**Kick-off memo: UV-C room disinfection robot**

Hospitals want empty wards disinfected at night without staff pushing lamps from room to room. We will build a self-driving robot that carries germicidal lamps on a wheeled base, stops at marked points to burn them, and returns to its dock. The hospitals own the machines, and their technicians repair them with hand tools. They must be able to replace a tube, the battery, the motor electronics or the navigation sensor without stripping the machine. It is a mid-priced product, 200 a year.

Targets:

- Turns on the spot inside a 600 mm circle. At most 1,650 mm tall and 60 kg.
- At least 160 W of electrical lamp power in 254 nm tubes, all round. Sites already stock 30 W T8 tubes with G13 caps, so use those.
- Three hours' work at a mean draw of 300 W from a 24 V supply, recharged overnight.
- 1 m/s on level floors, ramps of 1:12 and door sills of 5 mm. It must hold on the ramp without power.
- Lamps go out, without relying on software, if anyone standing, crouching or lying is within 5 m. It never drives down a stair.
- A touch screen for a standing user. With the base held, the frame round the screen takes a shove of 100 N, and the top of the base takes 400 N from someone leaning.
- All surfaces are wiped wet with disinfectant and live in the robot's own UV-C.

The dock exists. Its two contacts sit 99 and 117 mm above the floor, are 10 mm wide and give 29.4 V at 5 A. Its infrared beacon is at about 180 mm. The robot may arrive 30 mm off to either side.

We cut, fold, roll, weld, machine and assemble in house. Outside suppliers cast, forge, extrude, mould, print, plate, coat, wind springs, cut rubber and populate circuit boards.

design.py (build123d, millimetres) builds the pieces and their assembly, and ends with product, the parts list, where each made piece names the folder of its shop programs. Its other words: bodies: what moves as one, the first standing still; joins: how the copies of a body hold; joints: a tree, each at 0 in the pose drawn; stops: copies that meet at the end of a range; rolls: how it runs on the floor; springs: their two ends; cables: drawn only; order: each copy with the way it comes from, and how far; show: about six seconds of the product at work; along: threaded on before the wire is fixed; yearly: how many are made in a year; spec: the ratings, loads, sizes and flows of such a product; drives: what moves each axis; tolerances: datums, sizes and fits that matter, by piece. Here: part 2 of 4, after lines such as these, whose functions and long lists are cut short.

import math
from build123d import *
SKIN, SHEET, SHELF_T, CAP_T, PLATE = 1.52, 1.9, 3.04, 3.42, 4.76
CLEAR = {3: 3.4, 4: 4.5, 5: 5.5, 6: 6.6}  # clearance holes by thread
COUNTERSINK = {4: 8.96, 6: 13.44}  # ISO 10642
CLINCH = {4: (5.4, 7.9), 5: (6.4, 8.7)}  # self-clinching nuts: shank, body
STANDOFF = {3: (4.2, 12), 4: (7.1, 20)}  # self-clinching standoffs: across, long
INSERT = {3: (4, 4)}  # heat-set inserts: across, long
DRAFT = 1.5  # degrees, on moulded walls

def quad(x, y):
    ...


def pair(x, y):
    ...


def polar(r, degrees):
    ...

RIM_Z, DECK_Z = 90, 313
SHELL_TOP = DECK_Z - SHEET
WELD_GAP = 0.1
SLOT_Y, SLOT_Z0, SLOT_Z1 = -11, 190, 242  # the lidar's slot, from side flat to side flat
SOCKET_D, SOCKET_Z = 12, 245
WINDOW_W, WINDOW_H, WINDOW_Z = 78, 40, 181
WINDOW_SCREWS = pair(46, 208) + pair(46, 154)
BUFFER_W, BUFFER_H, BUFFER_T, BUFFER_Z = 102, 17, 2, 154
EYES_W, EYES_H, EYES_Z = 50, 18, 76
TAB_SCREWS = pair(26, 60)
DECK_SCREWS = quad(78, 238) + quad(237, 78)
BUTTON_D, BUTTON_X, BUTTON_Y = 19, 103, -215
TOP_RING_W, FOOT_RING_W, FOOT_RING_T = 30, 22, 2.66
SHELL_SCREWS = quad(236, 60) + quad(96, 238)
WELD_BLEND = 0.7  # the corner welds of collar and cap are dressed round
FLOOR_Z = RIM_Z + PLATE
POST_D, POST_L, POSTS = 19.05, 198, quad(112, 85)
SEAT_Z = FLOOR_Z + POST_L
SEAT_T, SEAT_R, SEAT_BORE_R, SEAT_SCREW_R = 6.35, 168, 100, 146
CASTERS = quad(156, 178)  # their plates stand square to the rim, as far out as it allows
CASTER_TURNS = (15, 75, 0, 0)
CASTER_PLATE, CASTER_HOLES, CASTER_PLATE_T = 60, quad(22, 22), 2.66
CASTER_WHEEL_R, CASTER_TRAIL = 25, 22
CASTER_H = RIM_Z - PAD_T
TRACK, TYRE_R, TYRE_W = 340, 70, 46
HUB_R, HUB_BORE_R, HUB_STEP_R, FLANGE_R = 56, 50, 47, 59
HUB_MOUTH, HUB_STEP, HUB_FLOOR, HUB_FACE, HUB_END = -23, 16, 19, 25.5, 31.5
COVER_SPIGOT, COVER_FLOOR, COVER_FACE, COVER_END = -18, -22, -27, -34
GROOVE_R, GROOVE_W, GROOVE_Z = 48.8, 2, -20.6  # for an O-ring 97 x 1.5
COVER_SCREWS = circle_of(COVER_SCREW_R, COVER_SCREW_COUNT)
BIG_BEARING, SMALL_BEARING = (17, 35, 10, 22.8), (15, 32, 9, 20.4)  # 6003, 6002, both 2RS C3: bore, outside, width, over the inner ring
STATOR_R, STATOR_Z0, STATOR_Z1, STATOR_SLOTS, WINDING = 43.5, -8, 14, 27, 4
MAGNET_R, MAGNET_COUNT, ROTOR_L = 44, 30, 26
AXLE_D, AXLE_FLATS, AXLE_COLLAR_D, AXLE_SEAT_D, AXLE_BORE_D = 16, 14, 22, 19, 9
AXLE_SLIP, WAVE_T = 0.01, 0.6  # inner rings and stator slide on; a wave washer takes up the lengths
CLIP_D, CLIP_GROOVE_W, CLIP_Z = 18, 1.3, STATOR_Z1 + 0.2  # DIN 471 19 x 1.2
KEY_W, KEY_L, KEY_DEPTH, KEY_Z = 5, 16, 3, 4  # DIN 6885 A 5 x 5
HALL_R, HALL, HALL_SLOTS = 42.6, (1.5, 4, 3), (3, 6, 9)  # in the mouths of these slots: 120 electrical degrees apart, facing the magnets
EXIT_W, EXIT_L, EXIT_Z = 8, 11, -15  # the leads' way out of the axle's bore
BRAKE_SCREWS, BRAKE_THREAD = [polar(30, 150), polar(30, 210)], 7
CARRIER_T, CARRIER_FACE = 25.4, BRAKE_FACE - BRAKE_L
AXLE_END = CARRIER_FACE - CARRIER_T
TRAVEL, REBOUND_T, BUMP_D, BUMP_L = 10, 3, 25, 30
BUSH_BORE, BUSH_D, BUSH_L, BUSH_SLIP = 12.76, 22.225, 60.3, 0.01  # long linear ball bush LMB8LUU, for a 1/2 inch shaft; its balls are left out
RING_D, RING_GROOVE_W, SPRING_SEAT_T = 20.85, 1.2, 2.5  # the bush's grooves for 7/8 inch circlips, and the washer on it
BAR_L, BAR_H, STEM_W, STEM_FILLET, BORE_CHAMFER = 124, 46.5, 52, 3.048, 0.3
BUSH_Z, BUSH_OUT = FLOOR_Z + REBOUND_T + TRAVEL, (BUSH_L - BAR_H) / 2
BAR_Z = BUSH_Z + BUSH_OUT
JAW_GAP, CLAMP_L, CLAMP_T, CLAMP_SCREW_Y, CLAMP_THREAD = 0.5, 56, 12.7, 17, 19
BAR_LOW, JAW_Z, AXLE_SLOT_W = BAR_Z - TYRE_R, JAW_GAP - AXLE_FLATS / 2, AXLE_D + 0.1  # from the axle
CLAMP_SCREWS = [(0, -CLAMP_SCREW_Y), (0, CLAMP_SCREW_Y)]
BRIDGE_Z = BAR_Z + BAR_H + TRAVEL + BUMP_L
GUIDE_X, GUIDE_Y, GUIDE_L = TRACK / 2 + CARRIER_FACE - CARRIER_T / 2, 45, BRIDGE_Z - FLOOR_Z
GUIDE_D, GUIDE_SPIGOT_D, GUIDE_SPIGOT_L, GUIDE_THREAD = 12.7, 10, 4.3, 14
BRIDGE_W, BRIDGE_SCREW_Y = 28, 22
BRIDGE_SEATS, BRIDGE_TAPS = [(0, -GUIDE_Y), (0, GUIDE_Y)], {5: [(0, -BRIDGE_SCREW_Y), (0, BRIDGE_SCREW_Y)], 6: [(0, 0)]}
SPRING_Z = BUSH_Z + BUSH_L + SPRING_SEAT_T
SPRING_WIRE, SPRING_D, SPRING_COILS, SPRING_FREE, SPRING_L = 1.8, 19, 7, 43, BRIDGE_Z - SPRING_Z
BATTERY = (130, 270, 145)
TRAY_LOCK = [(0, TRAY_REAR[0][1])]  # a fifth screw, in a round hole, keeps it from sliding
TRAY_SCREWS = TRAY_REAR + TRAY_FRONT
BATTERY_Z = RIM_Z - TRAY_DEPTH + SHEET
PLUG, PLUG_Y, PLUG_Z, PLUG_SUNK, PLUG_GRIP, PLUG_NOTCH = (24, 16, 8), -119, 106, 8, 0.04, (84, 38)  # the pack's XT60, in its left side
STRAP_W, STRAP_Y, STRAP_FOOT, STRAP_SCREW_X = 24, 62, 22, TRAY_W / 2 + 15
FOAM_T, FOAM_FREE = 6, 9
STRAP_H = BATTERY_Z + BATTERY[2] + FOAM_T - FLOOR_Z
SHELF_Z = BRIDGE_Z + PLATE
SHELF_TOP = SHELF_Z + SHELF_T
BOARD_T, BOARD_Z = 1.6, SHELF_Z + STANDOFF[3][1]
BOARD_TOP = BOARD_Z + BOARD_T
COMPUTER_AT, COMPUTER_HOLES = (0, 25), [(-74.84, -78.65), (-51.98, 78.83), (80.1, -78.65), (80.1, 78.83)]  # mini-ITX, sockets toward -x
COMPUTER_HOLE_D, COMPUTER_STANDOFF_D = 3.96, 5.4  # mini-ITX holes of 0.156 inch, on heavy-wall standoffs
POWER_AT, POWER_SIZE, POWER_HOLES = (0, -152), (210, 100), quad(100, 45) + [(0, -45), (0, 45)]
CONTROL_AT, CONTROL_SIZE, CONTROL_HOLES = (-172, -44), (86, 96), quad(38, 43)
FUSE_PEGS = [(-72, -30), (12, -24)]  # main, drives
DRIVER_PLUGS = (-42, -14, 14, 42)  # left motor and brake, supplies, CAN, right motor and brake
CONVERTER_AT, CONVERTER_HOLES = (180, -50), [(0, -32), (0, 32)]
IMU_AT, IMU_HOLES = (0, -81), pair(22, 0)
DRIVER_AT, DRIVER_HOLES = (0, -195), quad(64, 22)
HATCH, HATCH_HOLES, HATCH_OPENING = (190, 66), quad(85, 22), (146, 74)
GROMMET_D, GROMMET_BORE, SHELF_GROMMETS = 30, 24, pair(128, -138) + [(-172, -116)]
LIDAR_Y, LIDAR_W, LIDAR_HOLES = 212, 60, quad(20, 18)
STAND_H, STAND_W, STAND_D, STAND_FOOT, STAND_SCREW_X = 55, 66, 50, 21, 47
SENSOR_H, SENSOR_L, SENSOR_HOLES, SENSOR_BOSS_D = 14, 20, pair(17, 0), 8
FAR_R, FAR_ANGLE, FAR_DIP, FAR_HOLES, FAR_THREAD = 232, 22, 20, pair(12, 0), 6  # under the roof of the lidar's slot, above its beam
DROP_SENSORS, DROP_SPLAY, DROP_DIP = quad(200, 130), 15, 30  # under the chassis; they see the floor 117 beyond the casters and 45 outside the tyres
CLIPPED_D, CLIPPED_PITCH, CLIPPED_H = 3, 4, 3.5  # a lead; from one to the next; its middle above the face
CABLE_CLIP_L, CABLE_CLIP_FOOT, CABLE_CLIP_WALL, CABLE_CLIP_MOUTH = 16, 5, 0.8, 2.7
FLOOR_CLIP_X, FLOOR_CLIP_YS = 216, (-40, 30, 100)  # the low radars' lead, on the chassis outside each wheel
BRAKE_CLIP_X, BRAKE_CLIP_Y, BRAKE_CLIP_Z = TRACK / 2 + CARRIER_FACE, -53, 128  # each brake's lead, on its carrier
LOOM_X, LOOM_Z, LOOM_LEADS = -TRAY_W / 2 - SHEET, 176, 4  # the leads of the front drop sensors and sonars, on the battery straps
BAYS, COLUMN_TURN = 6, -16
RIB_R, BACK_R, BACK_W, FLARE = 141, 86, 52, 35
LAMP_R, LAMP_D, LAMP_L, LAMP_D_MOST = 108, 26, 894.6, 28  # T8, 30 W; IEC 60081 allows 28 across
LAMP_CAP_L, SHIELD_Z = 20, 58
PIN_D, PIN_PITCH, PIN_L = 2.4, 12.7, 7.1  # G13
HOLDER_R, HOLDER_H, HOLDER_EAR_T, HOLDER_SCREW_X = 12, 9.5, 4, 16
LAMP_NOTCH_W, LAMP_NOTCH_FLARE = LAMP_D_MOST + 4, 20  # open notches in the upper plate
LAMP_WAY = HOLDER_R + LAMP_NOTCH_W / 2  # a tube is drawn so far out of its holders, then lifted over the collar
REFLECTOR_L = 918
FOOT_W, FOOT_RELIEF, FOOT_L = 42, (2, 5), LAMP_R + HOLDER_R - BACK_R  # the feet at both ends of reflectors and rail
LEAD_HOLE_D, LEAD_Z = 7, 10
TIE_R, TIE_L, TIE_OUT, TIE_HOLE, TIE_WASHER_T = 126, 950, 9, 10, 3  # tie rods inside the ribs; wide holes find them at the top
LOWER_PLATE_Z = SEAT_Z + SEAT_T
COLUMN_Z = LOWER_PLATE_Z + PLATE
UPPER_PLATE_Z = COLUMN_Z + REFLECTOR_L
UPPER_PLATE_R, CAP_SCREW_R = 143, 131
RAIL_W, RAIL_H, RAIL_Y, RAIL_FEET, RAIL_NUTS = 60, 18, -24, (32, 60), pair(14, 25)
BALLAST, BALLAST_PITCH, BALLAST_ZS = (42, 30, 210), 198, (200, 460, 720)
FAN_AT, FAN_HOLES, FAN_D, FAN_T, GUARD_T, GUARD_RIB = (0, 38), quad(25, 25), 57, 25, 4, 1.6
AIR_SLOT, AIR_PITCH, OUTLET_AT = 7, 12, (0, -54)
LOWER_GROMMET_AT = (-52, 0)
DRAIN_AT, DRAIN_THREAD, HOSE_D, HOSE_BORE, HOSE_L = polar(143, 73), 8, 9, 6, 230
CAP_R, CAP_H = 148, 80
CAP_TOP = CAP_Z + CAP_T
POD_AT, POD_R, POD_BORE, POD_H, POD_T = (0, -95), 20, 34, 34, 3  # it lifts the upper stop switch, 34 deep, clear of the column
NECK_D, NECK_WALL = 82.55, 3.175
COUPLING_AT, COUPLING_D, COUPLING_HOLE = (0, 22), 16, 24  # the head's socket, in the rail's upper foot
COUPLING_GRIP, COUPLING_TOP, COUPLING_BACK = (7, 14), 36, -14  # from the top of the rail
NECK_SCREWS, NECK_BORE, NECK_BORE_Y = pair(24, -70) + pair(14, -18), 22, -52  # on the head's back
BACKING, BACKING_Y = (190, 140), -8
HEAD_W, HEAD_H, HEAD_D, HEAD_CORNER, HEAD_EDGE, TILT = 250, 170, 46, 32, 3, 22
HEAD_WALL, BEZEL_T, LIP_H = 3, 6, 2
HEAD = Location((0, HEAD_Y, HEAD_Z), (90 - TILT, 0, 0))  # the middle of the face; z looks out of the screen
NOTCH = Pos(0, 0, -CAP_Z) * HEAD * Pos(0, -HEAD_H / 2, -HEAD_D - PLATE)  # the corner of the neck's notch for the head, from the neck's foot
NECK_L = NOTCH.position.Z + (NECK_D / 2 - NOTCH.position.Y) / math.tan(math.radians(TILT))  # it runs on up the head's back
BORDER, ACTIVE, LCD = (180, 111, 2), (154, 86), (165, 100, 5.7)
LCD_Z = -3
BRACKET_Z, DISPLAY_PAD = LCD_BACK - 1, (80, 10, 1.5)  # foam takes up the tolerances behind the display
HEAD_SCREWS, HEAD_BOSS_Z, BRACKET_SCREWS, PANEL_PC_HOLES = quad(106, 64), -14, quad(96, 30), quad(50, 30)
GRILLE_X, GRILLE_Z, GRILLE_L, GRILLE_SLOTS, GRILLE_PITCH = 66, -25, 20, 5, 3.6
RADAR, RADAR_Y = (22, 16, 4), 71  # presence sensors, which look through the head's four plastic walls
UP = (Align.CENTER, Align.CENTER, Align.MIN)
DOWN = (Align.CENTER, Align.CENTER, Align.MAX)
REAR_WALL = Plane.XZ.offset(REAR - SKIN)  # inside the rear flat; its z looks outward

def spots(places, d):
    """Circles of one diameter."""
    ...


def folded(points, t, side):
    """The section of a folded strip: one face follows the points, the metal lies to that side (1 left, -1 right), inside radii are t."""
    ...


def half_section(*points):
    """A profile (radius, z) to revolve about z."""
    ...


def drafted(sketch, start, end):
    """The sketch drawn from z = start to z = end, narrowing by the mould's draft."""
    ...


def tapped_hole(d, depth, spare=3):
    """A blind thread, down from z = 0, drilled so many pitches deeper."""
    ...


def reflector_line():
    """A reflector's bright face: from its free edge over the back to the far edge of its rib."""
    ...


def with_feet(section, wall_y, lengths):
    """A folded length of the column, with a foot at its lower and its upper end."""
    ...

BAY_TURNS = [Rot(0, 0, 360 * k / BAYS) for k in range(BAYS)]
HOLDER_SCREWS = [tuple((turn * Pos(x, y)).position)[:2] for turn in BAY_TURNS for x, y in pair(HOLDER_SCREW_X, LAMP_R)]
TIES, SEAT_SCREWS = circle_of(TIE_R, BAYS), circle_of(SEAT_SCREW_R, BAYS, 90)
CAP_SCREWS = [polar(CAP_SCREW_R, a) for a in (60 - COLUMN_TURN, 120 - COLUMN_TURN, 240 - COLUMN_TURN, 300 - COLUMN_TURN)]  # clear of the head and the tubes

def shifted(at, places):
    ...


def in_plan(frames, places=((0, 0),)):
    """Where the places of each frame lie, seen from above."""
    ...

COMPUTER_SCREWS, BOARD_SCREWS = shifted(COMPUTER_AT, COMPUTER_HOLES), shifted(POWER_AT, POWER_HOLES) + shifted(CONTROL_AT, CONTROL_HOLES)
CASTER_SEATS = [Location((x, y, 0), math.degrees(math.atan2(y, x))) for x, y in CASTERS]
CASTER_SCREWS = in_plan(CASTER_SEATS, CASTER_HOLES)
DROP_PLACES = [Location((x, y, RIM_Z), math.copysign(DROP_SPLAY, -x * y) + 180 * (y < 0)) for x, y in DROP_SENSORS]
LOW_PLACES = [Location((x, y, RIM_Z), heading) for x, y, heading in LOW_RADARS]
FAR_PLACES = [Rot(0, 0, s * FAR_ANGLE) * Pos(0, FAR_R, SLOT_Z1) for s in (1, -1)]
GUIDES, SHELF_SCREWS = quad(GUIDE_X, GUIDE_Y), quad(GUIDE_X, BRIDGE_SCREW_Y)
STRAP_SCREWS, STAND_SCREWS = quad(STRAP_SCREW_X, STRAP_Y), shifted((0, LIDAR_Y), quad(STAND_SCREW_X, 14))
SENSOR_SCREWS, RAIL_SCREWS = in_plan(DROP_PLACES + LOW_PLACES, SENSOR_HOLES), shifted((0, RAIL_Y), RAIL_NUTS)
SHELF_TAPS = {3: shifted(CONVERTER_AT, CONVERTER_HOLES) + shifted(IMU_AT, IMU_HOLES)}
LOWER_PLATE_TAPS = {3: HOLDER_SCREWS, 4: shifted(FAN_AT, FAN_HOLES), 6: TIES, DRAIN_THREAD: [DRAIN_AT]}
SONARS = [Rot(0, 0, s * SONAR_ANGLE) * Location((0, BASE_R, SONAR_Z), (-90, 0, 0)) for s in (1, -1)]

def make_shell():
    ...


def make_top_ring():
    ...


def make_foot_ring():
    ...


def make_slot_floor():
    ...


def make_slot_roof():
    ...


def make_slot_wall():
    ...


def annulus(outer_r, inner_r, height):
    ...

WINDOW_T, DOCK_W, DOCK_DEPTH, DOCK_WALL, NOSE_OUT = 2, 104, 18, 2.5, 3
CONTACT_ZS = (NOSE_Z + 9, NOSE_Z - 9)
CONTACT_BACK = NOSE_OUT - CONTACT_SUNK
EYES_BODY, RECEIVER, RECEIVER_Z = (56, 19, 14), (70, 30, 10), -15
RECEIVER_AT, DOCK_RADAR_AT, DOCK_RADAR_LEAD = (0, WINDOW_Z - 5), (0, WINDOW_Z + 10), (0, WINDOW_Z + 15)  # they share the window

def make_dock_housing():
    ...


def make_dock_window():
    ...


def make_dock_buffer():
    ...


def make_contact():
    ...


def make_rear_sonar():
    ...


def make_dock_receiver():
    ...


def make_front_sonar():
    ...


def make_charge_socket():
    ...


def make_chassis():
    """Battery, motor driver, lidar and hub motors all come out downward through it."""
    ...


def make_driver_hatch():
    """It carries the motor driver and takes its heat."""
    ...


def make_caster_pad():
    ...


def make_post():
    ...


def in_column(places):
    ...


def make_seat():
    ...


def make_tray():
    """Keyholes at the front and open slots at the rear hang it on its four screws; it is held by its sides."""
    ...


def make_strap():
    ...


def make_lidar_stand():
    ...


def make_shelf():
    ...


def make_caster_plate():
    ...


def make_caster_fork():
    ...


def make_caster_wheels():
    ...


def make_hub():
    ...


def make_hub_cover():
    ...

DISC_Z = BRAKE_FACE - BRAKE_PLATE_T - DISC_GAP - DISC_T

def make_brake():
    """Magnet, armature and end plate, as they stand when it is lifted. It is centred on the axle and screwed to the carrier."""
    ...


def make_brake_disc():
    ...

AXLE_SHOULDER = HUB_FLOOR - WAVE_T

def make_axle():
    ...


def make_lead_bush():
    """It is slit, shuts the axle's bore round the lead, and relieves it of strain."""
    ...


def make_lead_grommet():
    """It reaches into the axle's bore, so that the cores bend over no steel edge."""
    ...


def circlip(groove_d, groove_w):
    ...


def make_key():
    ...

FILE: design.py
HALL_PLACES = [Rot(0, 0, 360 * slot / STATOR_SLOTS) * Pos(HALL_R, 0) for slot in HALL_SLOTS]


def make_stator_core():
    with BuildPart() as core:
        with BuildSketch(Plane.XY.offset(STATOR_Z0)):
            Circle(STATOR_R)
            with PolarLocations(0, STATOR_SLOTS):
                Polygon((26, -0.8), (41, -2.6), (42, -1), (45, -1), (45, 1), (42, 1), (41, 2.6), (26, 0.8), align=None, mode=Mode.SUBTRACT)
            Circle(AXLE_SEAT_D / 2, mode=Mode.SUBTRACT)
            Rectangle(AXLE_SEAT_D / 2 + 2.3, KEY_W, align=(Align.MIN, Align.CENTER), mode=Mode.SUBTRACT)
        extrude(amount=STATOR_Z1 - STATOR_Z0)
        with Locations(*[Pos(0, 0, STATOR_Z0) * place for place in HALL_PLACES]):  # pockets for the Hall sensors
            Box(HALL[0] + 0.6, HALL[1] + 0.4, HALL[2] + 2, align=UP, mode=Mode.SUBTRACT)
    return core.part


def make_stator_winding():
    with BuildPart() as winding:
        with BuildSketch(Plane.XY.offset(STATOR_Z0)):
            with PolarLocations(0, STATOR_SLOTS):
                Polygon((27, -0.8), (40, -2.3), (40, 2.3), (27, 0.8), align=None)
        extrude(amount=STATOR_Z1 - STATOR_Z0)
        for z in (STATOR_Z0 - WINDING, STATOR_Z1):
            with BuildSketch(Plane.XY.offset(z)):
                Circle(28)
                Circle(25, mode=Mode.SUBTRACT)
                with PolarLocations(0, STATOR_SLOTS, 180 / STATOR_SLOTS):
                    Polygon((27, -2.8), (40, -4.2), (40, 4.2), (27, 2.8), align=None)
            extrude(amount=WINDING)
    return winding.part


def make_hall_board():
    with BuildPart() as board:
        add(annulus(STATOR_R, 22, BOARD_T))
        with Locations(*HALL_PLACES):  # Hall sensors; their legs pass outside the end windings
            Box(0.5, HALL[1] - 1, BOARD_T + WINDING + 2, align=UP)
            with Locations((0, 0, BOARD_T + WINDING + 1.5)):
                Box(*HALL, align=UP)
        with Locations((0, 33)):  # the encoder's read head
            Box(8, 6, 5.4, align=DOWN)
    return board.part


def make_rotor():
    with BuildPart() as rotor:
        add(annulus(HUB_BORE_R - 0.02, MAGNET_R + 3, ROTOR_L))
        with BuildSketch(Plane.XY.offset(1)):
            with PolarLocations(MAGNET_R, MAGNET_COUNT):
                Rectangle(3.5, 8, align=(Align.MIN, Align.CENTER))
        extrude(amount=ROTOR_L - 2)
    return rotor.part


def make_tyre():
    with BuildPart() as tyre:
        with BuildSketch(Plane.XZ):
            with Locations((HUB_R + 0.02, 0)):
                Rectangle(TYRE_R - HUB_R - 0.02, TYRE_W, align=(Align.MIN, Align.CENTER))
            fillet(vertices().group_by(Axis.X)[-1], 6)
            with Locations((TYRE_R, -10), (TYRE_R, 10)):
                Rectangle(4, 2.5, mode=Mode.SUBTRACT)
        revolve(axis=Axis.Z)
    return tyre.part


def bearing_rings(bore, outside, width, middle):
    return annulus(middle / 2, bore / 2, width), annulus(outside / 2, middle / 2 + 0.25, width)


def make_o_ring():
    with BuildPart() as ring:
        Torus(49.25, 0.75)
    return ring.part


# ================================================================ Suspension
BRAKE_HOLES = [(y, -x) for x, y in BRAKE_SCREWS]  # in the carrier: along the robot, and above the axle


def make_carrier():
    """The origin lies on the axle."""
    half = [(STEM_W / 2, JAW_Z), (STEM_W / 2, BAR_LOW), (BAR_L / 2, BAR_LOW), (BAR_L / 2, BAR_LOW + BAR_H)]
    with BuildPart() as carrier:
        with BuildSketch(Plane.YZ):
            Polygon(*half, *[(-y, z) for y, z in half[::-1]], align=None)
            fillet([v for v in vertices() if abs(v.Y - BAR_LOW) < 0.01 and abs(v.X) < GUIDE_Y], STEM_FILLET)
        extrude(amount=CARRIER_T / 2, both=True)
        Box(CARRIER_T, AXLE_SLOT_W, AXLE_FLATS, mode=Mode.SUBTRACT)
        extrude(spots(BRIDGE_SEATS, BUSH_D), BAR_LOW + BAR_H, mode=Mode.SUBTRACT)
        chamfer([e for e in carrier.edges().group_by(Axis.Z)[-1] if e.geom_type == GeomType.CIRCLE], BORE_CHAMFER)
        with Locations(*[Location((x, y, JAW_Z), (180, 0, 0)) for x, y in CLAMP_SCREWS]):
            add(tapped_hole(6, CLAMP_THREAD), mode=Mode.SUBTRACT)
        extrude(Plane.YZ * spots(BRAKE_HOLES, CLEAR[4]), CARRIER_T / 2, both=True, mode=Mode.SUBTRACT)
    return carrier.part


def make_axle_clamp():
    with BuildPart() as clamp:
        Box(CARRIER_T, CLAMP_L, CLAMP_T, align=UP)
        extrude(spots(CLAMP_SCREWS, CLEAR[6]), CLAMP_T, mode=Mode.SUBTRACT)
    return clamp.part


GUIDE_TIP, GUIDE_SPIGOT_R = GUIDE_L / 2 + GUIDE_SPIGOT_L, GUIDE_SPIGOT_D / 2 - 0.02
GUIDE_PROFILE = [(GUIDE_SPIGOT_R - 0.4, GUIDE_TIP), (GUIDE_SPIGOT_R, GUIDE_TIP - 0.4), (GUIDE_SPIGOT_R, GUIDE_L / 2), (GUIDE_D / 2 - 0.4, GUIDE_L / 2), (GUIDE_D / 2, GUIDE_L / 2 - 0.4)]
RING_ZS = (BUSH_OUT - RING_GROOVE_W, BUSH_OUT + BAR_H)  # the bush's grooves
REBOUND_D, REBOUND_BORE = 24, GUIDE_D + 0.3


def make_guide():
    with BuildPart() as guide:
        revolve(half_section((0, 0), (GUIDE_D / 2, 0), *GUIDE_PROFILE[::-1], (0, GUIDE_TIP)), Axis.Z)
        with Locations((0, 0, GUIDE_TIP)):
            add(tapped_hole(6, GUIDE_THREAD), mode=Mode.SUBTRACT)
        mirror(about=Plane.XY)
    return guide.part


def make_bush():
    with BuildPart() as bush:
        Cylinder((BUSH_D - BUSH_SLIP) / 2, BUSH_L, align=UP)
        chamfer(bush.edges().filter_by(GeomType.CIRCLE), 0.5)
        Cylinder(BUSH_BORE / 2, BUSH_L, align=UP, mode=Mode.SUBTRACT)
        with Locations(*[(0, 0, z) for z in RING_ZS]):
            add(annulus(BUSH_D, RING_D / 2, RING_GROOVE_W), mode=Mode.SUBTRACT)
    return bush.part


def make_rebound_ring():
    return annulus(REBOUND_D / 2, REBOUND_BORE / 2, REBOUND_T)


def make_spring():
    return annulus(SPRING_D / 2, SPRING_D / 2 - SPRING_WIRE, SPRING_L)


def make_bridge():
    with BuildPart() as bridge:
        with BuildSketch():
            RectangleRounded(BRIDGE_W, BAR_L, 6)
            add(spots(BRIDGE_SEATS, GUIDE_SPIGOT_D), mode=Mode.SUBTRACT)
            for thread, places in BRIDGE_TAPS.items():
                add(spots(places, thread), mode=Mode.SUBTRACT)
        extrude(amount=PLATE)
    return bridge.part


def make_bump_stop():
    with BuildPart() as stop:
        Cylinder(BUMP_D / 2, BUMP_L, align=DOWN)
        fillet(stop.edges().group_by(Axis.Z)[0], 3)
        Cylinder(3, 8, align=UP)
    return stop.part


# ================================================================ Electronics
def board(size, holes, hole_d=3.2):
    with BuildPart() as pcb:
        with BuildSketch():
            RectangleRounded(*size, 3)
            add(spots(holes, hole_d), mode=Mode.SUBTRACT)
        extrude(amount=BOARD_T)
    return pcb.part


def make_power_board():
    with BuildPart() as pcb:
        add(board(POWER_SIZE, POWER_HOLES))
        extrude(spots(FUSE_PEGS, 2.4), BOARD_T, mode=Mode.SUBTRACT)
    return pcb.part


def make_control_board():
    return board(CONTROL_SIZE, CONTROL_HOLES)


def make_computer():
    with BuildPart() as computer:
        add(board((170, 170), COMPUTER_HOLES, COMPUTER_HOLE_D))
        with Locations((5, 10, BOARD_T)):  # heat sink
            Box(80, 80, 5, align=UP)
            with GridLocations(7, 0, 12, 1):
                Box(2, 80, 24, align=UP)
        with Locations((-74, -48, BOARD_T), (-74, -20, BOARD_T), (-74, 8, BOARD_T), (-74, 36, BOARD_T)):  # USB and network sockets
            Box(22, 18, 16, align=UP)
        with Locations((0, -55, BOARD_T)):  # memory
            Box(70, 30, 6, align=UP)
        with Locations((64, 10, BOARD_T)):  # solid-state drive
            Box(30, 51, 5, align=UP)
        with Locations((66, -55, BOARD_T)):  # 12 V inlet
            Box(12, 12, 12, align=UP)
    return computer.part


def flanged_case(flange, case, holes, screw):
    """A cased unit on a flange of 2 mm."""
    with BuildPart() as unit:
        with BuildSketch():
            RectangleRounded(*flange, 3)
            add(spots(holes, CLEAR[screw]), mode=Mode.SUBTRACT)
        extrude(amount=2)
        with BuildSketch():
            RectangleRounded(*case[:2], 2)
        extrude(amount=case[2])
    return unit.part


DRIVER, CONVERTER, IMU = (114, 62, 30), (64, 52, 28), (34, 28, 14)


def make_driver():
    with BuildPart() as driver:
        add(flanged_case((140, 62), DRIVER, DRIVER_HOLES, 4))
        with Locations(*[(x, 0, DRIVER[2]) for x in DRIVER_PLUGS]):
            Box(22, 24, 8, align=UP)
    return driver.part


def make_converter():
    with BuildPart() as converter:
        add(flanged_case((64, 74), CONVERTER, CONVERTER_HOLES, 3))
        with Locations((0, 0, CONVERTER[2])):
            with GridLocations(7, 0, 8, 1):
                Box(3.5, CONVERTER[1], 6, align=DOWN, mode=Mode.SUBTRACT)
    return converter.part


def make_imu():
    return flanged_case((54, 28), IMU, IMU_HOLES, 3)


def make_battery():
    with BuildPart() as battery:
        Box(*BATTERY, align=UP)
        fillet(battery.edges(), 4)
        with Locations((-BATTERY[0] / 2, PLUG_Y, PLUG_Z - BATTERY_Z)):  # socket
            Box(2 * PLUG_SUNK, *(size - PLUG_GRIP for size in PLUG[1:]), mode=Mode.SUBTRACT)
    return battery.part


def make_battery_plug():
    with BuildPart() as plug:
        Box(*PLUG, align=(Align.MAX, Align.CENTER, Align.CENTER))
    return plug.part


def sensor_case(width, dip, boss_h):
    """It hangs from z = 0 and looks toward +y, so many degrees down; its leads leave through the boss."""
    half, brow = SENSOR_L / 2, 2
    with BuildPart() as case:
        with BuildSketch(Plane.YZ):
            Polygon((-half, 0), (-half, -SENSOR_H), (half - (SENSOR_H - brow) * math.tan(math.radians(dip)), -SENSOR_H), (half, -brow), (half, 0), align=None)
        extrude(amount=width / 2, both=True)
        Cylinder(SENSOR_BOSS_D / 2, boss_h, align=UP)
    return case.part


def chassis_sensor(dip):
    """A sensor's case with a flange, which is screwed on from below."""
    with BuildPart() as sensor:
        with BuildSketch():
            RectangleRounded(44, SENSOR_L, 3)
            add(spots(SENSOR_HOLES, CLEAR[3]), mode=Mode.SUBTRACT)
        extrude(amount=-2)
        add(sensor_case(24, dip, PLATE + FOOT_RING_T + 1))
    return sensor.part


def make_drop_sensor():
    return chassis_sensor(DROP_DIP)


def make_low_radar():
    return chassis_sensor(0)


def make_far_sensor():
    with BuildPart() as sensor:
        add(sensor_case(34, FAR_DIP, SKIN + 3))
        extrude(spots(FAR_HOLES, 3), -FAR_THREAD, mode=Mode.SUBTRACT)
    return sensor.part


def make_foam_pad():
    with BuildPart() as pad:
        Box(BATTERY[0] - 20, STRAP_W, FOAM_FREE, align=DOWN)
    return pad.part


def make_lidar():
    with BuildPart() as lidar:
        with BuildSketch():
            RectangleRounded(LIDAR_W, LIDAR_W, 7)
        extrude(amount=52)
        revolve(half_section((0, 52), (28, 52), (28, 58), (25, 86), (22, 89), (0, 89)), Axis.Z)
        extrude(spots(LIDAR_HOLES, 3), 8, mode=Mode.SUBTRACT)
    return lidar.part


def make_antenna():
    with BuildPart() as antenna:
        Box(44, 10, 1, align=UP)
    return antenna.part


def grommet(sheet, hole=GROMMET_D, bore=GROMMET_BORE, lip=2):
    r = hole / 2
    with BuildPart() as ring:
        revolve(half_section((bore / 2, -lip), (r + lip, -lip), (r + lip, 0), (r, 0), (r, sheet), (r + lip, sheet), (r + lip, sheet + lip), (bore / 2, sheet + lip)), Axis.Z)
    return ring.part


def cable_clip(leads):
    """It sticks on z = 0, and so many leads lie side by side in it along y."""
    room = CLIPPED_D + (leads - 1) * CLIPPED_PITCH
    with BuildPart() as clip:
        with BuildSketch(Plane.XZ):
            Rectangle(room + 2 * CABLE_CLIP_FOOT, CLIPPED_H - CLIPPED_D / 2 - CABLE_CLIP_WALL / 4, align=(Align.CENTER, Align.MIN))
            with Locations((0, CLIPPED_H)):
                RectangleRounded(room + 2 * CABLE_CLIP_WALL, CLIPPED_D + 2 * CABLE_CLIP_WALL, 1.2 + CABLE_CLIP_WALL)
                RectangleRounded(room, CLIPPED_D, 1.2, mode=Mode.SUBTRACT)
                Rectangle(CABLE_CLIP_MOUTH, CLIPPED_D, align=(Align.CENTER, Align.MIN), mode=Mode.SUBTRACT)
        extrude(amount=CABLE_CLIP_L / 2, both=True)
    return clip.part


# ================================================================ Lamp column
def make_reflector():
    """It stands on its own foot, which the lamp holder's screws clamp to the plate."""
    with BuildPart() as reflector:
        add(with_feet(folded(reflector_line(), SKIN, -1), BACK_R, (FOOT_L, FOOT_L)))
        extrude(spots(pair(HOLDER_SCREW_X, LAMP_R), CLEAR[3] + 0.4), REFLECTOR_L, mode=Mode.SUBTRACT)
        extrude(Plane.XZ * spots([(0, LEAD_Z), (0, REFLECTOR_L - LEAD_Z)], LEAD_HOLE_D), -BACK_R, mode=Mode.SUBTRACT)
    return reflector.part


def lamp_plan(radius, taps, air_at):
    with BuildSketch() as plate:
        Circle(radius)
        add(spots(RAIL_SCREWS, CLEAR[4]), mode=Mode.SUBTRACT)
        for k in range(-2, 3):  # air slots, too narrow for a finger
            with Locations((air_at[0] + k * AIR_PITCH, air_at[1])):
                SlotOverall(2 * math.sqrt((FAN_D / 2) ** 2 - (k * AIR_PITCH) ** 2), AIR_SLOT, rotation=90, mode=Mode.SUBTRACT)
        for thread, places in taps.items():
            add(spots(places, thread), mode=Mode.SUBTRACT)
    return plate.sketch


def make_lower_plate():
    with BuildPart() as plate:
        extrude(lamp_plan(SEAT_R, LOWER_PLATE_TAPS, FAN_AT), PLATE)
        for places, d in ((SEAT_SCREWS, CLEAR[6]), ([LOWER_GROMMET_AT], GROMMET_D)):
            extrude(spots(places, d), PLATE, mode=Mode.SUBTRACT)
    return plate.part


def lamp_notch():
    """A tube's way up and out through the upper plate."""
    r, middle = LAMP_NOTCH_W / 2, LAMP_R + LAMP_WAY
    heel = Vector(0, middle) + Vector(*polar(r, -LAMP_NOTCH_FLARE))
    mouth = heel + Vector(*polar(LAMP_NOTCH_W, 90 - LAMP_NOTCH_FLARE))
    with BuildSketch() as notch:
        with BuildLine():
            ThreePointArc((-heel.X, heel.Y), (0, middle - r), heel)
            Polyline(heel, mouth, (-mouth.X, mouth.Y), (-heel.X, heel.Y))
        make_face()
    return notch.sketch


def make_upper_plate():
    with BuildPart() as plate:
        with BuildSketch():
            add(lamp_plan(UPPER_PLATE_R, {3: HOLDER_SCREWS}, OUTLET_AT))
            for places, d in ((CAP_SCREWS, STANDOFF[4][0]), (TIES, TIE_HOLE), ([COUPLING_AT], COUPLING_HOLE)):
                add(spots(places, d), mode=Mode.SUBTRACT)
            with Locations(*BAY_TURNS):
                add(lamp_notch(), mode=Mode.SUBTRACT)
            fillet([v for v in vertices() if math.hypot(v.X, v.Y) > UPPER_PLATE_R - 0.01 and abs(v.Y) > 1], 5)
        extrude(amount=PLATE)
    return plate.part


def make_drain_barb():
    with BuildPart() as barb:
        add(nut(0.5 * DRAIN_THREAD, 11, 4))
        revolve(half_section((2, -14), (2.8, -14), (3.3, -9), (3, -9), (3, 0), (DRAIN_THREAD / 2, 0), (DRAIN_THREAD / 2, 8.5), (2, 8.5)), Axis.Z)
    return barb.part


BALLAST_SCREW_ZS = [z + s * BALLAST_PITCH / 2 for z in BALLAST_ZS for s in (-1, 1)]


def make_ballast_rail():
    with BuildPart() as rail:
        add(with_feet(folded([(-RAIL_W / 2, -RAIL_H), *pair(RAIL_W / 2, 0), (RAIL_W / 2, -RAIL_H)], SKIN, -1), 0, RAIL_FEET))
        extrude(Plane.XZ * spots([(0, z) for z in BALLAST_SCREW_ZS], CLINCH[4][0]), SKIN, mode=Mode.SUBTRACT)
        extrude(spots(RAIL_NUTS, CLINCH[4][0]), REFLECTOR_L, mode=Mode.SUBTRACT)
        extrude(Plane.XY.offset(REFLECTOR_L) * spots(shifted((0, -RAIL_Y), [COUPLING_AT]), COUPLING_D + 0.3), -SKIN, mode=Mode.SUBTRACT)
    return rail.part


def make_ballast():
    return flanged_case((BALLAST[0], BALLAST[2]), (BALLAST[0], BALLAST[2] - 28, BALLAST[1]), [(0, -BALLAST_PITCH / 2), (0, BALLAST_PITCH / 2)], 4)


def make_fan():
    with BuildPart() as fan:
        with BuildSketch():
            RectangleRounded(60, 60, 4)
            Circle(FAN_D / 2, mode=Mode.SUBTRACT)
            add(spots(FAN_HOLES, CLEAR[4]), mode=Mode.SUBTRACT)
        extrude(amount=FAN_T)
        Cylinder(13, FAN_T - 2, align=UP)
        with PolarLocations(0, 4):
            Box(30, 3, 2.5, align=(Align.MIN, Align.CENTER, Align.MIN))
        with Locations(*[Rot(0, 0, 360 * k / 7) * Location((19.5, 0, 13), (40, 0, 0)) for k in range(7)]):
            Box(15, 16, 1)
    return fan.part


def make_fan_guard():
    with BuildPart() as guard:
        with BuildSketch():
            for r in (27, 20, 13, 6):
                Circle(r + GUARD_RIB / 2)
                Circle(r - GUARD_RIB / 2, mode=Mode.SUBTRACT)
            for turn in (45, -45):
                Rectangle(2 * math.hypot(*FAN_HOLES[0]), GUARD_RIB, rotation=turn)
            add(spots(FAN_HOLES, 8))
            add(spots(FAN_HOLES, CLEAR[4]), mode=Mode.SUBTRACT)
        extrude(amount=GUARD_T)
    return guard.part

def make_lamp_holder():
    """G13 twist-lock: the pins slide in along y and turn a quarter."""
    with BuildPart() as holder:
        with BuildSketch():
            SlotOverall(2 * HOLDER_SCREW_X + 10, 12)
            add(spots(pair(HOLDER_SCREW_X, 0), CLEAR[3]), mode=Mode.SUBTRACT)
        extrude(amount=HOLDER_EAR_T)
        Cylinder(HOLDER_R, HOLDER_H, align=UP)
        with BuildSketch(Plane.XY.offset(HOLDER_H)):
            Circle((PIN_PITCH + PIN_D) / 2)
            Circle((PIN_PITCH - PIN_D) / 2, mode=Mode.SUBTRACT)
            with Locations((0, -PIN_PITCH / 2)):
                Rectangle(PIN_D + 0.4, 30, align=(Align.CENTER, Align.MIN))
        extrude(amount=-PIN_L - 0.4, mode=Mode.SUBTRACT)
    return holder.part


def make_lamp_glass():
    with BuildPart() as glass:
        Cylinder(LAMP_D / 2, LAMP_L - 2 * LAMP_CAP_L)
        Cylinder(LAMP_D / 2 - 1, LAMP_L, mode=Mode.SUBTRACT)
    return glass.part


def make_lamp_cap():
    """The G13 cap with its pins, the stem and the cathode's shield."""
    r = LAMP_D / 2
    with BuildPart() as cap:
        revolve(half_section((0, 0), (r - 1, 0), (r, 1), (r, LAMP_CAP_L), (r - 1.5, LAMP_CAP_L), (4, LAMP_CAP_L + 12), (4, SHIELD_Z), (9, SHIELD_Z), (9, SHIELD_Z + 8), (0, SHIELD_Z + 8)), Axis.Z)
        extrude(spots(pair(PIN_PITCH / 2, 0), PIN_D), -PIN_L)
    return cap.part


# ================================================================ Cap, neck and head
def make_cap_band():
    return annulus(CAP_R, CAP_R - SKIN, CAP_H - CAP_T)


def make_cap_top():
    with BuildPart() as top:
        add(annulus(CAP_R, NECK_D / 2 + WELD_GAP, CAP_T))
        fillet(top.faces().sort_by(Axis.Z)[-1].outer_wire().edges(), WELD_BLEND)
        with Locations(*[(x, y, CAP_T) for x, y in in_column(CAP_SCREWS)]):
            CounterSinkHole(CLEAR[4] / 2, COUNTERSINK[4] / 2, counter_sink_angle=90)
        extrude(spots([POD_AT], POD_BORE), CAP_T, mode=Mode.SUBTRACT)  # for the upper stop switch's nut and lead
    return top.part


def make_stop_pod():
    """It stands on the cap and carries the upper stop switch."""
    bore, hole = POD_BORE / 2, (BUTTON_D + 0.3) / 2
    with BuildPart() as pod:
        revolve(half_section((bore, 0), (POD_R, 0), (POD_R, POD_H - 1), (POD_R - 1, POD_H), (hole, POD_H), (hole, POD_H - POD_T), (bore, POD_H - POD_T)), Axis.Z)
    return pod.part


def make_neck():
    with BuildPart() as neck:
        add(annulus(NECK_D / 2, NECK_D / 2 - NECK_WALL, NECK_L + 1))
        with Locations(NOTCH):
            Box(HEAD_W, HEAD_H, HEAD_W, align=(Align.CENTER, Align.MIN, Align.MIN), mode=Mode.SUBTRACT)
    return neck.part


def make_head_socket():
    """It stays in the column with its lead; z = 0 on the rail's upper foot."""
    r = COUPLING_D / 2
    with BuildPart() as socket:
        revolve(half_section((0, COUPLING_BACK), (r - 1, COUPLING_BACK), (r - 1, -SKIN - 2), (r + 2, -SKIN - 2), (r + 2, -SKIN), (r, -SKIN), (r, COUPLING_GRIP[1]), (0, COUPLING_GRIP[1])), Axis.Z)
    return socket.part


def make_head_coupling():
    """The plug of the head's lead, with its screw ring: 12 V, network, the presence loop and the upper stop switch."""
    r, (rim, floor) = COUPLING_D / 2, COUPLING_GRIP
    with BuildPart() as coupling:
        revolve(half_section((0, floor), (r, floor), (r, rim), (r + 2, rim), (r + 2, floor + 6), (r, floor + 7), (r, COUPLING_TOP - 6), (5, COUPLING_TOP), (0, COUPLING_TOP)), Axis.Z)
    return coupling.part


def make_neck_plate():
    """It closes the notch and carries the head; x and y are the head's."""
    long = NECK_D / 2 / math.sin(math.radians(TILT))
    middle = -HEAD_H / 2 - NOTCH.position.Y / math.sin(math.radians(TILT))
    with BuildPart() as plate:
        with BuildSketch():
            with BuildLine():
                edge = [(x, middle + y) for x, y in ((NECK_D / 2 * math.cos(a), long * math.sin(a)) for a in map(math.radians, range(0, 181, 15)))]
                edge[0], edge[-1] = (NECK_D / 2, -HEAD_H / 2), (-NECK_D / 2, -HEAD_H / 2)
                for k in range(0, len(edge) - 1, 2):
                    ThreePointArc(*edge[k:k + 3])
                Line(edge[-1], edge[0])
            make_face()
            add(spots([(0, NECK_BORE_Y)], NECK_BORE + 6), mode=Mode.SUBTRACT)  # wider than the shell's, so that the lead meets only plastic
            add(spots(NECK_SCREWS, 4), mode=Mode.SUBTRACT)
        extrude(amount=PLATE)
    return plate.part


def make_backing_plate():
    """It spreads the neck's screws over the head's back."""
    with BuildPart() as plate:
        with BuildSketch():
            with Locations((0, BACKING_Y)):
                RectangleRounded(*BACKING, 10)
            add(spots([(0, NECK_BORE_Y)], NECK_BORE + 6), mode=Mode.SUBTRACT)
            add(spots(NECK_SCREWS, CLEAR[4]), mode=Mode.SUBTRACT)
        extrude(amount=SHELF_T)
    return plate.part


def head_plan(inset):
    with BuildSketch() as outline:
        RectangleRounded(HEAD_W - 2 * inset, HEAD_H - 2 * inset, HEAD_CORNER - inset)
    return outline.sketch


def head_hollow():
    floor = HEAD_WALL - HEAD_D
    with BuildPart() as hollow:
        add(drafted(head_plan(HEAD_WALL), -BEZEL_T, floor))
        add(drafted(head_plan(HEAD_WALL / 2), -BEZEL_T, -BEZEL_T - LIP_H - 0.3))  # rebate for the bezel's lip
        add(drafted(spots(HEAD_SCREWS, 12.5), floor, HEAD_BOSS_Z), mode=Mode.SUBTRACT)
        fillet(hollow.edges().group_by(Axis.Z)[0], 1)
    return hollow.part


def make_head_shell():
    with BuildPart() as shell:
        add(drafted(head_plan(0), -BEZEL_T, -HEAD_D))
        fillet(shell.edges().group_by(Axis.Z)[0], HEAD_EDGE)
        add(head_hollow(), mode=Mode.SUBTRACT)
        add(drafted(spots(HEAD_SCREWS, 8.2), -HEAD_D, HEAD_BOSS_Z - HEAD_WALL), mode=Mode.SUBTRACT)
        for places, d in ((HEAD_SCREWS, CLEAR[3]), (NECK_SCREWS, CLEAR[4]), ([(0, NECK_BORE_Y)], NECK_BORE)):
            extrude(spots(places, d), -HEAD_D, mode=Mode.SUBTRACT)
        with BuildSketch(Plane.XZ.offset(HEAD_H / 2)):  # sound and air slots
            with Locations(*pair(GRILLE_X, GRILLE_Z)):
                with GridLocations(GRILLE_PITCH, 0, GRILLE_SLOTS, 1):
                    SlotOverall(GRILLE_L, GRILLE_PITCH / 2, rotation=90)
        extrude(amount=-2 * HEAD_WALL, mode=Mode.SUBTRACT)
    return shell.part


def screen_recess():
    with BuildSketch() as outline:
        RectangleRounded(BORDER[0] + 0.8, BORDER[1] + 0.8, 3.4)
    return drafted(outline.sketch, 0, LCD_Z)


def make_bezel():
    with BuildPart() as bezel:
        add(drafted(head_plan(0), -BEZEL_T, 0))
        fillet(bezel.edges().group_by(Axis.Z)[-1], HEAD_EDGE)
        add(drafted(head_plan(HEAD_WALL / 2 + 0.25), -BEZEL_T, -BEZEL_T - LIP_H))  # lip
        add(drafted(head_plan(HEAD_WALL), -BEZEL_T - LIP_H, -HEAD_WALL), mode=Mode.SUBTRACT)
        with BuildSketch(mode=Mode.PRIVATE) as ledge:  # the border lies on it, the display in it
            RectangleRounded(BORDER[0] + 2 * HEAD_WALL, BORDER[1] + 2 * HEAD_WALL, 6)
        add(drafted(ledge.sketch, -HEAD_WALL, -BEZEL_T))
        for places, end in ((HEAD_SCREWS, HEAD_BOSS_Z), (BRACKET_SCREWS, BRACKET_Z)):  # bosses for inserts
            add(drafted(spots(places, 8.6), -HEAD_WALL, end))
            extrude(Plane.XY.offset(end) * spots(places, INSERT[3][0]), INSERT[3][1] + 0.5, mode=Mode.SUBTRACT)
            add(drafted(spots(places, INSERT[3][0] - 0.2), end, -HEAD_WALL), mode=Mode.SUBTRACT)
        add(screen_recess(), mode=Mode.SUBTRACT)
        Box(LCD[0] + 0.6, LCD[1] + 0.6, HEAD_D, mode=Mode.SUBTRACT)
    return bezel.part


def make_screen_border():
    with BuildPart() as border:
        with BuildSketch():
            RectangleRounded(*BORDER[:2], 3)
            Rectangle(ACTIVE[0] + 0.6, ACTIVE[1] + 0.6, mode=Mode.SUBTRACT)
        extrude(amount=BORDER[2])
    return border.part


def make_display():
    with BuildPart() as display:
        Box(*LCD, align=UP)
        Box(*ACTIVE, LCD[2] + BORDER[2], align=UP)  # touch glass
    return display.part


def make_display_pad():
    with BuildPart() as pad:
        Box(*DISPLAY_PAD, align=UP)
    return pad.part


def make_screen_bracket():
    with BuildPart() as bracket:
        with BuildSketch():
            RectangleRounded(BORDER[0] + 24, 76, 5)
            RectangleRounded(70, 44, 6, mode=Mode.SUBTRACT)
            add(spots(BRACKET_SCREWS, CLEAR[3]), mode=Mode.SUBTRACT)
            add(spots(PANEL_PC_HOLES, STANDOFF[3][0]), mode=Mode.SUBTRACT)
        extrude(amount=SKIN)
    return bracket.part


def make_panel_computer():
    with BuildPart() as computer:
        add(board((110, 70), PANEL_PC_HOLES))
        with Locations((0, 4, BOARD_T)):
            Box(28, 28, 6, align=UP)
        with Locations((0, -26, BOARD_T), (-32, 0, BOARD_T), (32, 0, BOARD_T)):
            Box(16, 14, 10, align=UP)
    return computer.part


def make_radar():
    with BuildPart() as radar:
        Box(*RADAR, align=UP)
    return radar.part


def make_speaker():
    with BuildPart() as speaker:
        with BuildSketch():
            RectangleRounded(36, 28, 4)
        extrude(amount=12)
        Cylinder(12.5, 1.5, align=UP, mode=Mode.SUBTRACT)
    return speaker.part


# ================================================================ Fasteners; screws into tapped metal take a medium threadlocker, which also seals the well's floor
def screw(d, length, head, socket, socket_depth):
    """head: its outline from the shank outward and up to the top."""
    tip = 0.12 * d
    with BuildPart() as bolt:
        revolve(half_section((0, -length), (d / 2 - tip, -length), (d / 2, tip - length), *head, (0, head[-1][1])), Axis.Z)
        with BuildSketch(Plane.XY.offset(head[-1][1])):
            RegularPolygon(socket / 2, 6, major_radius=False)
        extrude(amount=-socket_depth, mode=Mode.SUBTRACT)
    return bolt.part


def cap_screw(d, length):  # ISO 4762
    r, key = {3: (2.75, 2.5), 4: (3.5, 3), 5: (4.25, 4), 6: (5, 5)}[d]
    return screw(d, length, [(d / 2, 0), (r, 0), (r, 0.9 * d), (0.9 * r, d)], key, 0.55 * d)


def button_screw(d, length):  # ISO 7380
    r, key, h = *{3: (2.85, 2), 4: (3.8, 2.5), 5: (4.75, 3), 6: (5.25, 4)}[d], 0.55 * d
    return screw(d, length, [(d / 2, 0), (r, 0), (r, 0.15 * h), (0.9 * r, 0.4 * h), (0.7 * r, 0.75 * h), (0.46 * r, h)], key, 0.6 * h)


def sunk_screw(d, length):  # ISO 10642
    return screw(d, length, [(d / 2, -0.62 * d), (1.12 * d, 0)], {4: 2.5, 6: 4}[d], 0.44 * d)


def nut(d, flats, height):
    with BuildPart() as hexagon:
        with BuildSketch():
            RegularPolygon(flats / 2, 6, major_radius=False)
            Circle(d / 2, mode=Mode.SUBTRACT)
        extrude(amount=height)
    return hexagon.part


def lock_nut():  # ISO 7040 M6
    with BuildPart() as hexagon:
        add(nut(6, 10, 5.2))
        add(annulus(4.4, 3, 7))
    return hexagon.part


def clinch_nut(d):
    shank, body = (v / 2 for v in CLINCH[d])
    with BuildPart() as clinch:
        revolve(half_section((d / 2, -0.9), (shank, -0.9), (shank, 0), (body, 0), (body, 2), (d / 2, 2)), Axis.Z)
    return clinch.part


def standoff(d):
    return annulus(STANDOFF[d][0] / 2, d / 2, STANDOFF[d][1])


def make_computer_standoff():
    """Its head, which is clinched flush into the sheet, is left out"""
    with BuildPart() as pillar:
        Cylinder(COMPUTER_STANDOFF_D / 2, STANDOFF[3][1], align=UP)
        chamfer(pillar.edges().group_by(Axis.Z)[-1], 0.15)
        Hole(1.5)
    return pillar.part


def insert(d):
    across, length = INSERT[d]
    with BuildPart() as brass:
        revolve(half_section((d / 2, -length), (across / 2, -length), (across / 2, 0), (d / 2, 0)), Axis.Z)
    return brass.part


def make_tie_rod():
    with BuildPart() as rod:
        Cylinder(3, TIE_L, align=DOWN)
    return rod.part


# ================================================================ Places
FLIP = Rot(180, 0, 0)
SIDES = [Rot(0, 0, 180), Rot(0, 0, 0)]  # left, right
WHEELS = [side * Location((TRACK / 2, 0, TYRE_R), (0, 90, 0)) for side in SIDES]
CASTER_PLACES = [Location((x, y, 0), turn) for (x, y), turn in zip(CASTERS, CASTER_TURNS)]
CASTER_AXLES = [place * Location((0, CASTER_TRAIL, CASTER_WHEEL_R), (0, 90, 0)) for place in CASTER_PLACES]
DOCK = REAR_WALL.location
COLUMN = Rot(0, 0, COLUMN_TURN)
LAMPS = [COLUMN * turn * Pos(0, LAMP_R, COLUMN_Z + REFLECTOR_L / 2) for turn in BAY_TURNS]
ENDS = [Rot(0, 0, 0), Rot(0, 180, 0)]  # of a lamp: lower, upper
RAIL = COLUMN * Location((0, RAIL_Y, COLUMN_Z), (-90, 0, 180))  # z looks toward the ballasts, y up
STOP_AT, POWER_BUTTON_AT = (BUTTON_X, BUTTON_Y, DECK_Z), (-BUTTON_X, BUTTON_Y, DECK_Z)
UPPER_STOP_AT = (*POD_AT, CAP_TOP + POD_H)
STOPS = [Pos(*STOP_AT), Pos(*UPPER_STOP_AT)]
LIDAR_Z = RIM_Z + STAND_H
PANEL_PC_Z = BRACKET_Z - STANDOFF[3][1]
WALL_LEAN = HEAD_WALL - (GRILLE_Z + BEZEL_T) * math.tan(math.radians(DRAFT))
CHIN, CHEEK = (Location((0, WALL_LEAN - across / 2, GRILLE_Z), (DRAFT - 90, 0, 0)) for across in (HEAD_H, HEAD_W))  # inside the head's lower wall; a side wall, turned there
SPEAKER, ANTENNA = HEAD * CHIN * Pos(GRILLE_X, 0), HEAD * Rot(0, 0, 180) * CHIN
RADARS = [HEAD * place for place in (Rot(0, 0, -90) * CHEEK, Pos(0, RADAR_Y, HEAD_WALL - HEAD_D), Rot(0, 0, 90) * CHEEK, Pos(0, RADAR_Y, -HEAD_WALL) * FLIP)]  # left, back, right, face
DOCK_RADAR = DOCK * Pos(*DOCK_RADAR_AT, -WINDOW_T) * FLIP
COUPLING = COLUMN * Pos(*COUPLING_AT, UPPER_PLATE_Z)
DRAIN = COLUMN * Pos(*DRAIN_AT, LOWER_PLATE_Z - 4)


def at(places, z, shape, frame=Location(), turn=Location()):
    """A copy of the shape at each place."""
    return [frame * Pos(x, y, z) * turn * shape for x, y in places]


def each(frames, shape, place=Location()):
    return [frame * place * shape for frame in frames]


if __name__ == "__main__":
    big_inner, big_outer = bearing_rings(*BIG_BEARING)
    small_inner, small_outer = bearing_rings(*SMALL_BEARING)
    big_at, small_at = Pos(0, 0, COVER_FLOOR - BIG_BEARING[2]), Pos(0, 0, HUB_FLOOR)
    m6_washer, m6_nut, bush_ring = annulus(6, 3.2, 1.6), lock_nut(), circlip(RING_D, RING_GROOVE_W)
    guide_screw, long_m3, middle_m3, short_m3 = button_screw(6, 12), button_screw(3, 10), button_screw(3, 8), button_screw(3, 6)
    lamp_ends = [lamp * end for end in ENDS for lamp in LAMPS]
    assembly = Compound(children=[
        Pos(0, 0, RIM_Z) * make_chassis(),  # Chassis-1
        *each(CASTER_SEATS, make_caster_pad(), Pos(0, 0, CASTER_H)),  # Caster pad
        *each(CASTER_SEATS, make_caster_plate()),  # Caster plate
        *each(CASTER_PLACES, make_caster_fork()),  # Caster fork
        *each(CASTER_AXLES, make_caster_wheels()),  # Caster wheels
        *at(CASTER_SCREWS, CASTER_H - CASTER_PLATE_T, button_screw(5, 20), turn=FLIP),  # Caster screw
        *at(POSTS, FLOOR_Z, make_post()),  # Post
        *at(POSTS, RIM_Z, cap_screw(6, 16), turn=FLIP),  # Post screw
        Pos(0, 0, SEAT_Z) * make_seat(),  # Seat-1
        *at(POSTS, LOWER_PLATE_Z, sunk_screw(6, 16)),  # Seat screw
        *each(WHEELS, make_axle()),  # Axle
        *each(WHEELS, make_key(), Pos(AXLE_SEAT_D / 2 - KEY_DEPTH, 0, KEY_Z)),  # Key
        *each(WHEELS, make_lead_bush(), Pos(0, 0, AXLE_END)),  # Lead bush
        *each(WHEELS, make_lead_grommet(), Pos(0, 0, EXIT_Z)),  # Lead grommet
        *each(WHEELS, make_stator_core()),  # Stator core
        *each(WHEELS, make_stator_winding()),  # Stator winding
        *each(WHEELS, make_hall_board(), Pos(0, 0, STATOR_Z0 - WINDING - BOARD_T)),  # Hall board
        *each(WHEELS, circlip(CLIP_D, CLIP_GROOVE_W), Pos(0, 0, CLIP_Z + 0.05)),  # Circlip
        *each(WHEELS, annulus(SMALL_BEARING[3] / 2, SMALL_BEARING[0] / 2 + 0.1, WAVE_T), Pos(0, 0, AXLE_SHOULDER)),  # Wave washer
        *each(WHEELS, big_inner, big_at),  # Cover bearing inner
        *each(WHEELS, big_outer, big_at),  # Cover bearing outer
        *each(WHEELS, small_inner, small_at),  # Hub bearing inner
        *each(WHEELS, small_outer, small_at),  # Hub bearing outer
        *each(WHEELS, make_hub()),  # Hub
        *each(WHEELS, make_rotor(), Pos(0, 0, HUB_STEP - ROTOR_L)),  # Rotor
        *each(WHEELS, make_tyre()),  # Tyre
        *each(WHEELS, make_hub_cover()),  # Hub cover
        *each(WHEELS, make_o_ring(), Pos(0, 0, GROOVE_Z)),  # Cover seal
        *each(WHEELS, annulus(36, 30, 2), Pos(0, 0, COVER_FLOOR)),  # Encoder ring
        *each([w * Pos(x, y, COVER_FACE) for w in WHEELS for x, y in COVER_SCREWS], long_m3, FLIP),  # Cover screw
        *each(WHEELS, make_brake()),  # Brake
        *each(WHEELS, make_brake_disc(), Pos(0, 0, DISC_Z)),  # Brake disc
        *each([w * Pos(x, y, AXLE_END) for w in WHEELS for x, y in BRAKE_SCREWS], cap_screw(4, 30), FLIP),  # Brake screw
        *each(SIDES, make_carrier(), Pos(GUIDE_X, 0, TYRE_R)),  # Carrier
        *each(SIDES, make_axle_clamp(), Pos(GUIDE_X, 0, TYRE_R - AXLE_FLATS / 2 - CLAMP_T)),  # Axle clamp
        *at(quad(GUIDE_X, CLAMP_SCREW_Y), TYRE_R - AXLE_FLATS / 2 - CLAMP_T, cap_screw(6, 30), turn=FLIP),  # Clamp screw
        *at(GUIDES, BUSH_Z, make_bush()),  # Bush
        *at(GUIDES, BAR_Z + BAR_H, bush_ring, turn=Rot(0, 0, 90)),  # Bush ring
        *at(GUIDES, BAR_Z, bush_ring, turn=FLIP * Rot(0, 0, 90)),  # Bush ring
        *at(GUIDES, BUSH_Z + BUSH_L, annulus(12, 6.5, SPRING_SEAT_T)),  # Spring seat
        *at(GUIDES, FLOOR_Z + GUIDE_L / 2, make_guide()),  # Guide
        *at(GUIDES, FLOOR_Z, make_rebound_ring()),  # Rebound ring
        *at(GUIDES, SPRING_Z, make_spring()),  # Spring
        *at(pair(GUIDE_X, 0), BRIDGE_Z, make_bridge()),  # Bridge
        *at(pair(GUIDE_X, 0), BRIDGE_Z, make_bump_stop()),  # Bump stop
        *at(GUIDES, RIM_Z, m6_washer, turn=FLIP),  # Guide washer
        *at(GUIDES, SHELF_Z, m6_washer),  # Guide washer
        *at(GUIDES, RIM_Z - 1.6, guide_screw, turn=FLIP),  # Guide screw
        *at(GUIDES, SHELF_Z + 1.6, guide_screw),  # Guide screw
        Pos(0, 0, RIM_Z) * make_tray(),  # Battery tray-1
        *at(TRAY_SCREWS + TRAY_LOCK, RIM_Z - SHEET, button_screw(5, 12), turn=FLIP),  # Tray screw
        *at(STRAP_SCREWS, FLOOR_Z + SHEET, button_screw(5, 8)),  # Battery screw
        Pos(0, 0, BATTERY_Z) * make_battery(),  # Battery-1
        Pos(PLUG_SUNK - BATTERY[0] / 2, PLUG_Y, PLUG_Z) * make_battery_plug(),  # Battery plug-1
        *at([(0, -STRAP_Y), (0, STRAP_Y)], FLOOR_Z, make_strap()),  # Battery strap
        *at([(0, -STRAP_Y), (0, STRAP_Y)], FLOOR_Z + STRAP_H, make_foam_pad()),  # Foam pad
        *at([(LOOM_X, -STRAP_Y), (LOOM_X, STRAP_Y)], LOOM_Z, cable_clip(LOOM_LEADS), turn=Rot(0, -90, 0)),  # Loom clip
        *each([Location((s * BRAKE_CLIP_X, BRAKE_CLIP_Y, BRAKE_CLIP_Z), (0, s * 90, 0)) for s in (-1, 1)], cable_clip(1)),  # Cable clip
        *at([p for y in FLOOR_CLIP_YS for p in pair(FLOOR_CLIP_X, y)], FLOOR_Z, cable_clip(1)),  # Cable clip
        Pos(*DRIVER_AT, RIM_Z - PLATE) * make_driver_hatch(),  # Driver hatch-1
        *at(shifted(DRIVER_AT, HATCH_HOLES), RIM_Z - PLATE, button_screw(5, 10), turn=FLIP),  # Hatch screw
        Pos(*DRIVER_AT, RIM_Z) * make_driver(),  # Motor driver-1
        *at(shifted(DRIVER_AT, DRIVER_HOLES), RIM_Z + 2, button_screw(4, 8)),  # Driver screw
        Pos(0, LIDAR_Y, RIM_Z - SHEET) * make_lidar_stand(),  # Lidar stand-1
        *at(STAND_SCREWS, RIM_Z - SHEET, button_screw(4, 8), turn=FLIP),  # Stand screw
        Pos(0, LIDAR_Y, LIDAR_Z) * make_lidar(),  # Lidar-1
        *at(shifted((0, LIDAR_Y), LIDAR_HOLES), LIDAR_Z - SHEET, middle_m3, turn=FLIP),  # Lidar screw
        *each(DROP_PLACES, make_drop_sensor()),  # Drop sensor
        *each(LOW_PLACES, make_low_radar()),  # Low radar
        *at(SENSOR_SCREWS, RIM_Z - 2, short_m3, turn=FLIP),  # Sensor screw
        *each(FAR_PLACES, make_far_sensor()),  # Far drop sensor
        *at(in_plan(FAR_PLACES, FAR_HOLES), SLOT_Z1 + SKIN, short_m3),  # Roof screw
        Pos(0, 0, SHELF_Z) * make_shelf(),  # Shelf-1
        *at(SHELF_SCREWS, SHELF_TOP, button_screw(5, 8)),  # Shelf screw
        *at(SHELF_GROMMETS, SHELF_Z, grommet(SHELF_T)),  # Shelf grommet
        *at(BOARD_SCREWS, SHELF_Z, standoff(3)),  # Board standoff
        *at(COMPUTER_SCREWS, SHELF_Z, make_computer_standoff()),  # Computer standoff
        *at(COMPUTER_SCREWS + BOARD_SCREWS, BOARD_TOP, short_m3),  # Board screw
        Pos(*COMPUTER_AT, BOARD_Z) * make_computer(),  # Navigation computer-1
        Pos(*POWER_AT, BOARD_Z) * make_power_board(),  # Power board-1
        Pos(*CONTROL_AT, BOARD_Z) * make_control_board(),  # Control board-1
        Pos(*CONVERTER_AT, SHELF_TOP) * make_converter(),  # Converter-1
        Pos(*IMU_AT, SHELF_TOP) * make_imu(),  # Attitude sensor-1
        *at(SHELF_TAPS[3], SHELF_TOP + 2, short_m3),  # Unit screw
        make_shell(),  # Shell-1
        Pos(0, 0, SHELL_TOP - SHEET) * make_top_ring(),  # Top ring-1
        Pos(0, 0, FLOOR_Z) * make_foot_ring(),  # Foot ring-1
        Pos(0, 0, SLOT_Z0 - SKIN) * make_slot_floor(),  # Slot floor-1
        Pos(0, 0, SLOT_Z0) * make_slot_wall(),  # Slot wall-1
        Pos(0, 0, SLOT_Z1) * make_slot_roof(),  # Slot roof-1
        *at(DECK_SCREWS, SHELL_TOP - SHEET, clinch_nut(5), turn=FLIP),  # Top ring nut
        *at(SHELL_SCREWS, FLOOR_Z + FOOT_RING_T, clinch_nut(5)),  # Foot ring nut
        *at(SHELL_SCREWS, RIM_Z, button_screw(5, 10), turn=FLIP),  # Shell screw
        *each(SONARS, make_front_sonar()),  # Front sonar
        DOCK * Pos(0, SOCKET_Z, SKIN) * make_charge_socket(),  # Charge socket-1
        DOCK * Pos(0, SOCKET_Z, -6) * nut(SOCKET_D, 18, 6),  # Socket nut-1
        DOCK * make_dock_housing(),  # Dock housing-1
        *at(WINDOW_SCREWS, -WINDOW_T, insert(3), DOCK),  # Dock insert
        *at(TAB_SCREWS, 0, insert(3), DOCK),  # Dock insert
        *at(WINDOW_SCREWS + TAB_SCREWS, SKIN, middle_m3, DOCK),  # Dock screw
        DOCK * Pos(0, WINDOW_Z, -WINDOW_T) * make_dock_window(),  # Dock window-1
        DOCK * Pos(0, BUFFER_Z, SKIN) * make_dock_buffer(),  # Dock buffer-1
        DOCK * Pos(*RECEIVER_AT, RECEIVER_Z) * make_dock_receiver(),  # Dock receiver-1
        DOCK * Pos(0, EYES_Z) * make_rear_sonar(),  # Rear sonar-1
        *at([(0, z) for z in CONTACT_ZS], CONTACT_BACK, make_contact(), DOCK),  # Charging contact
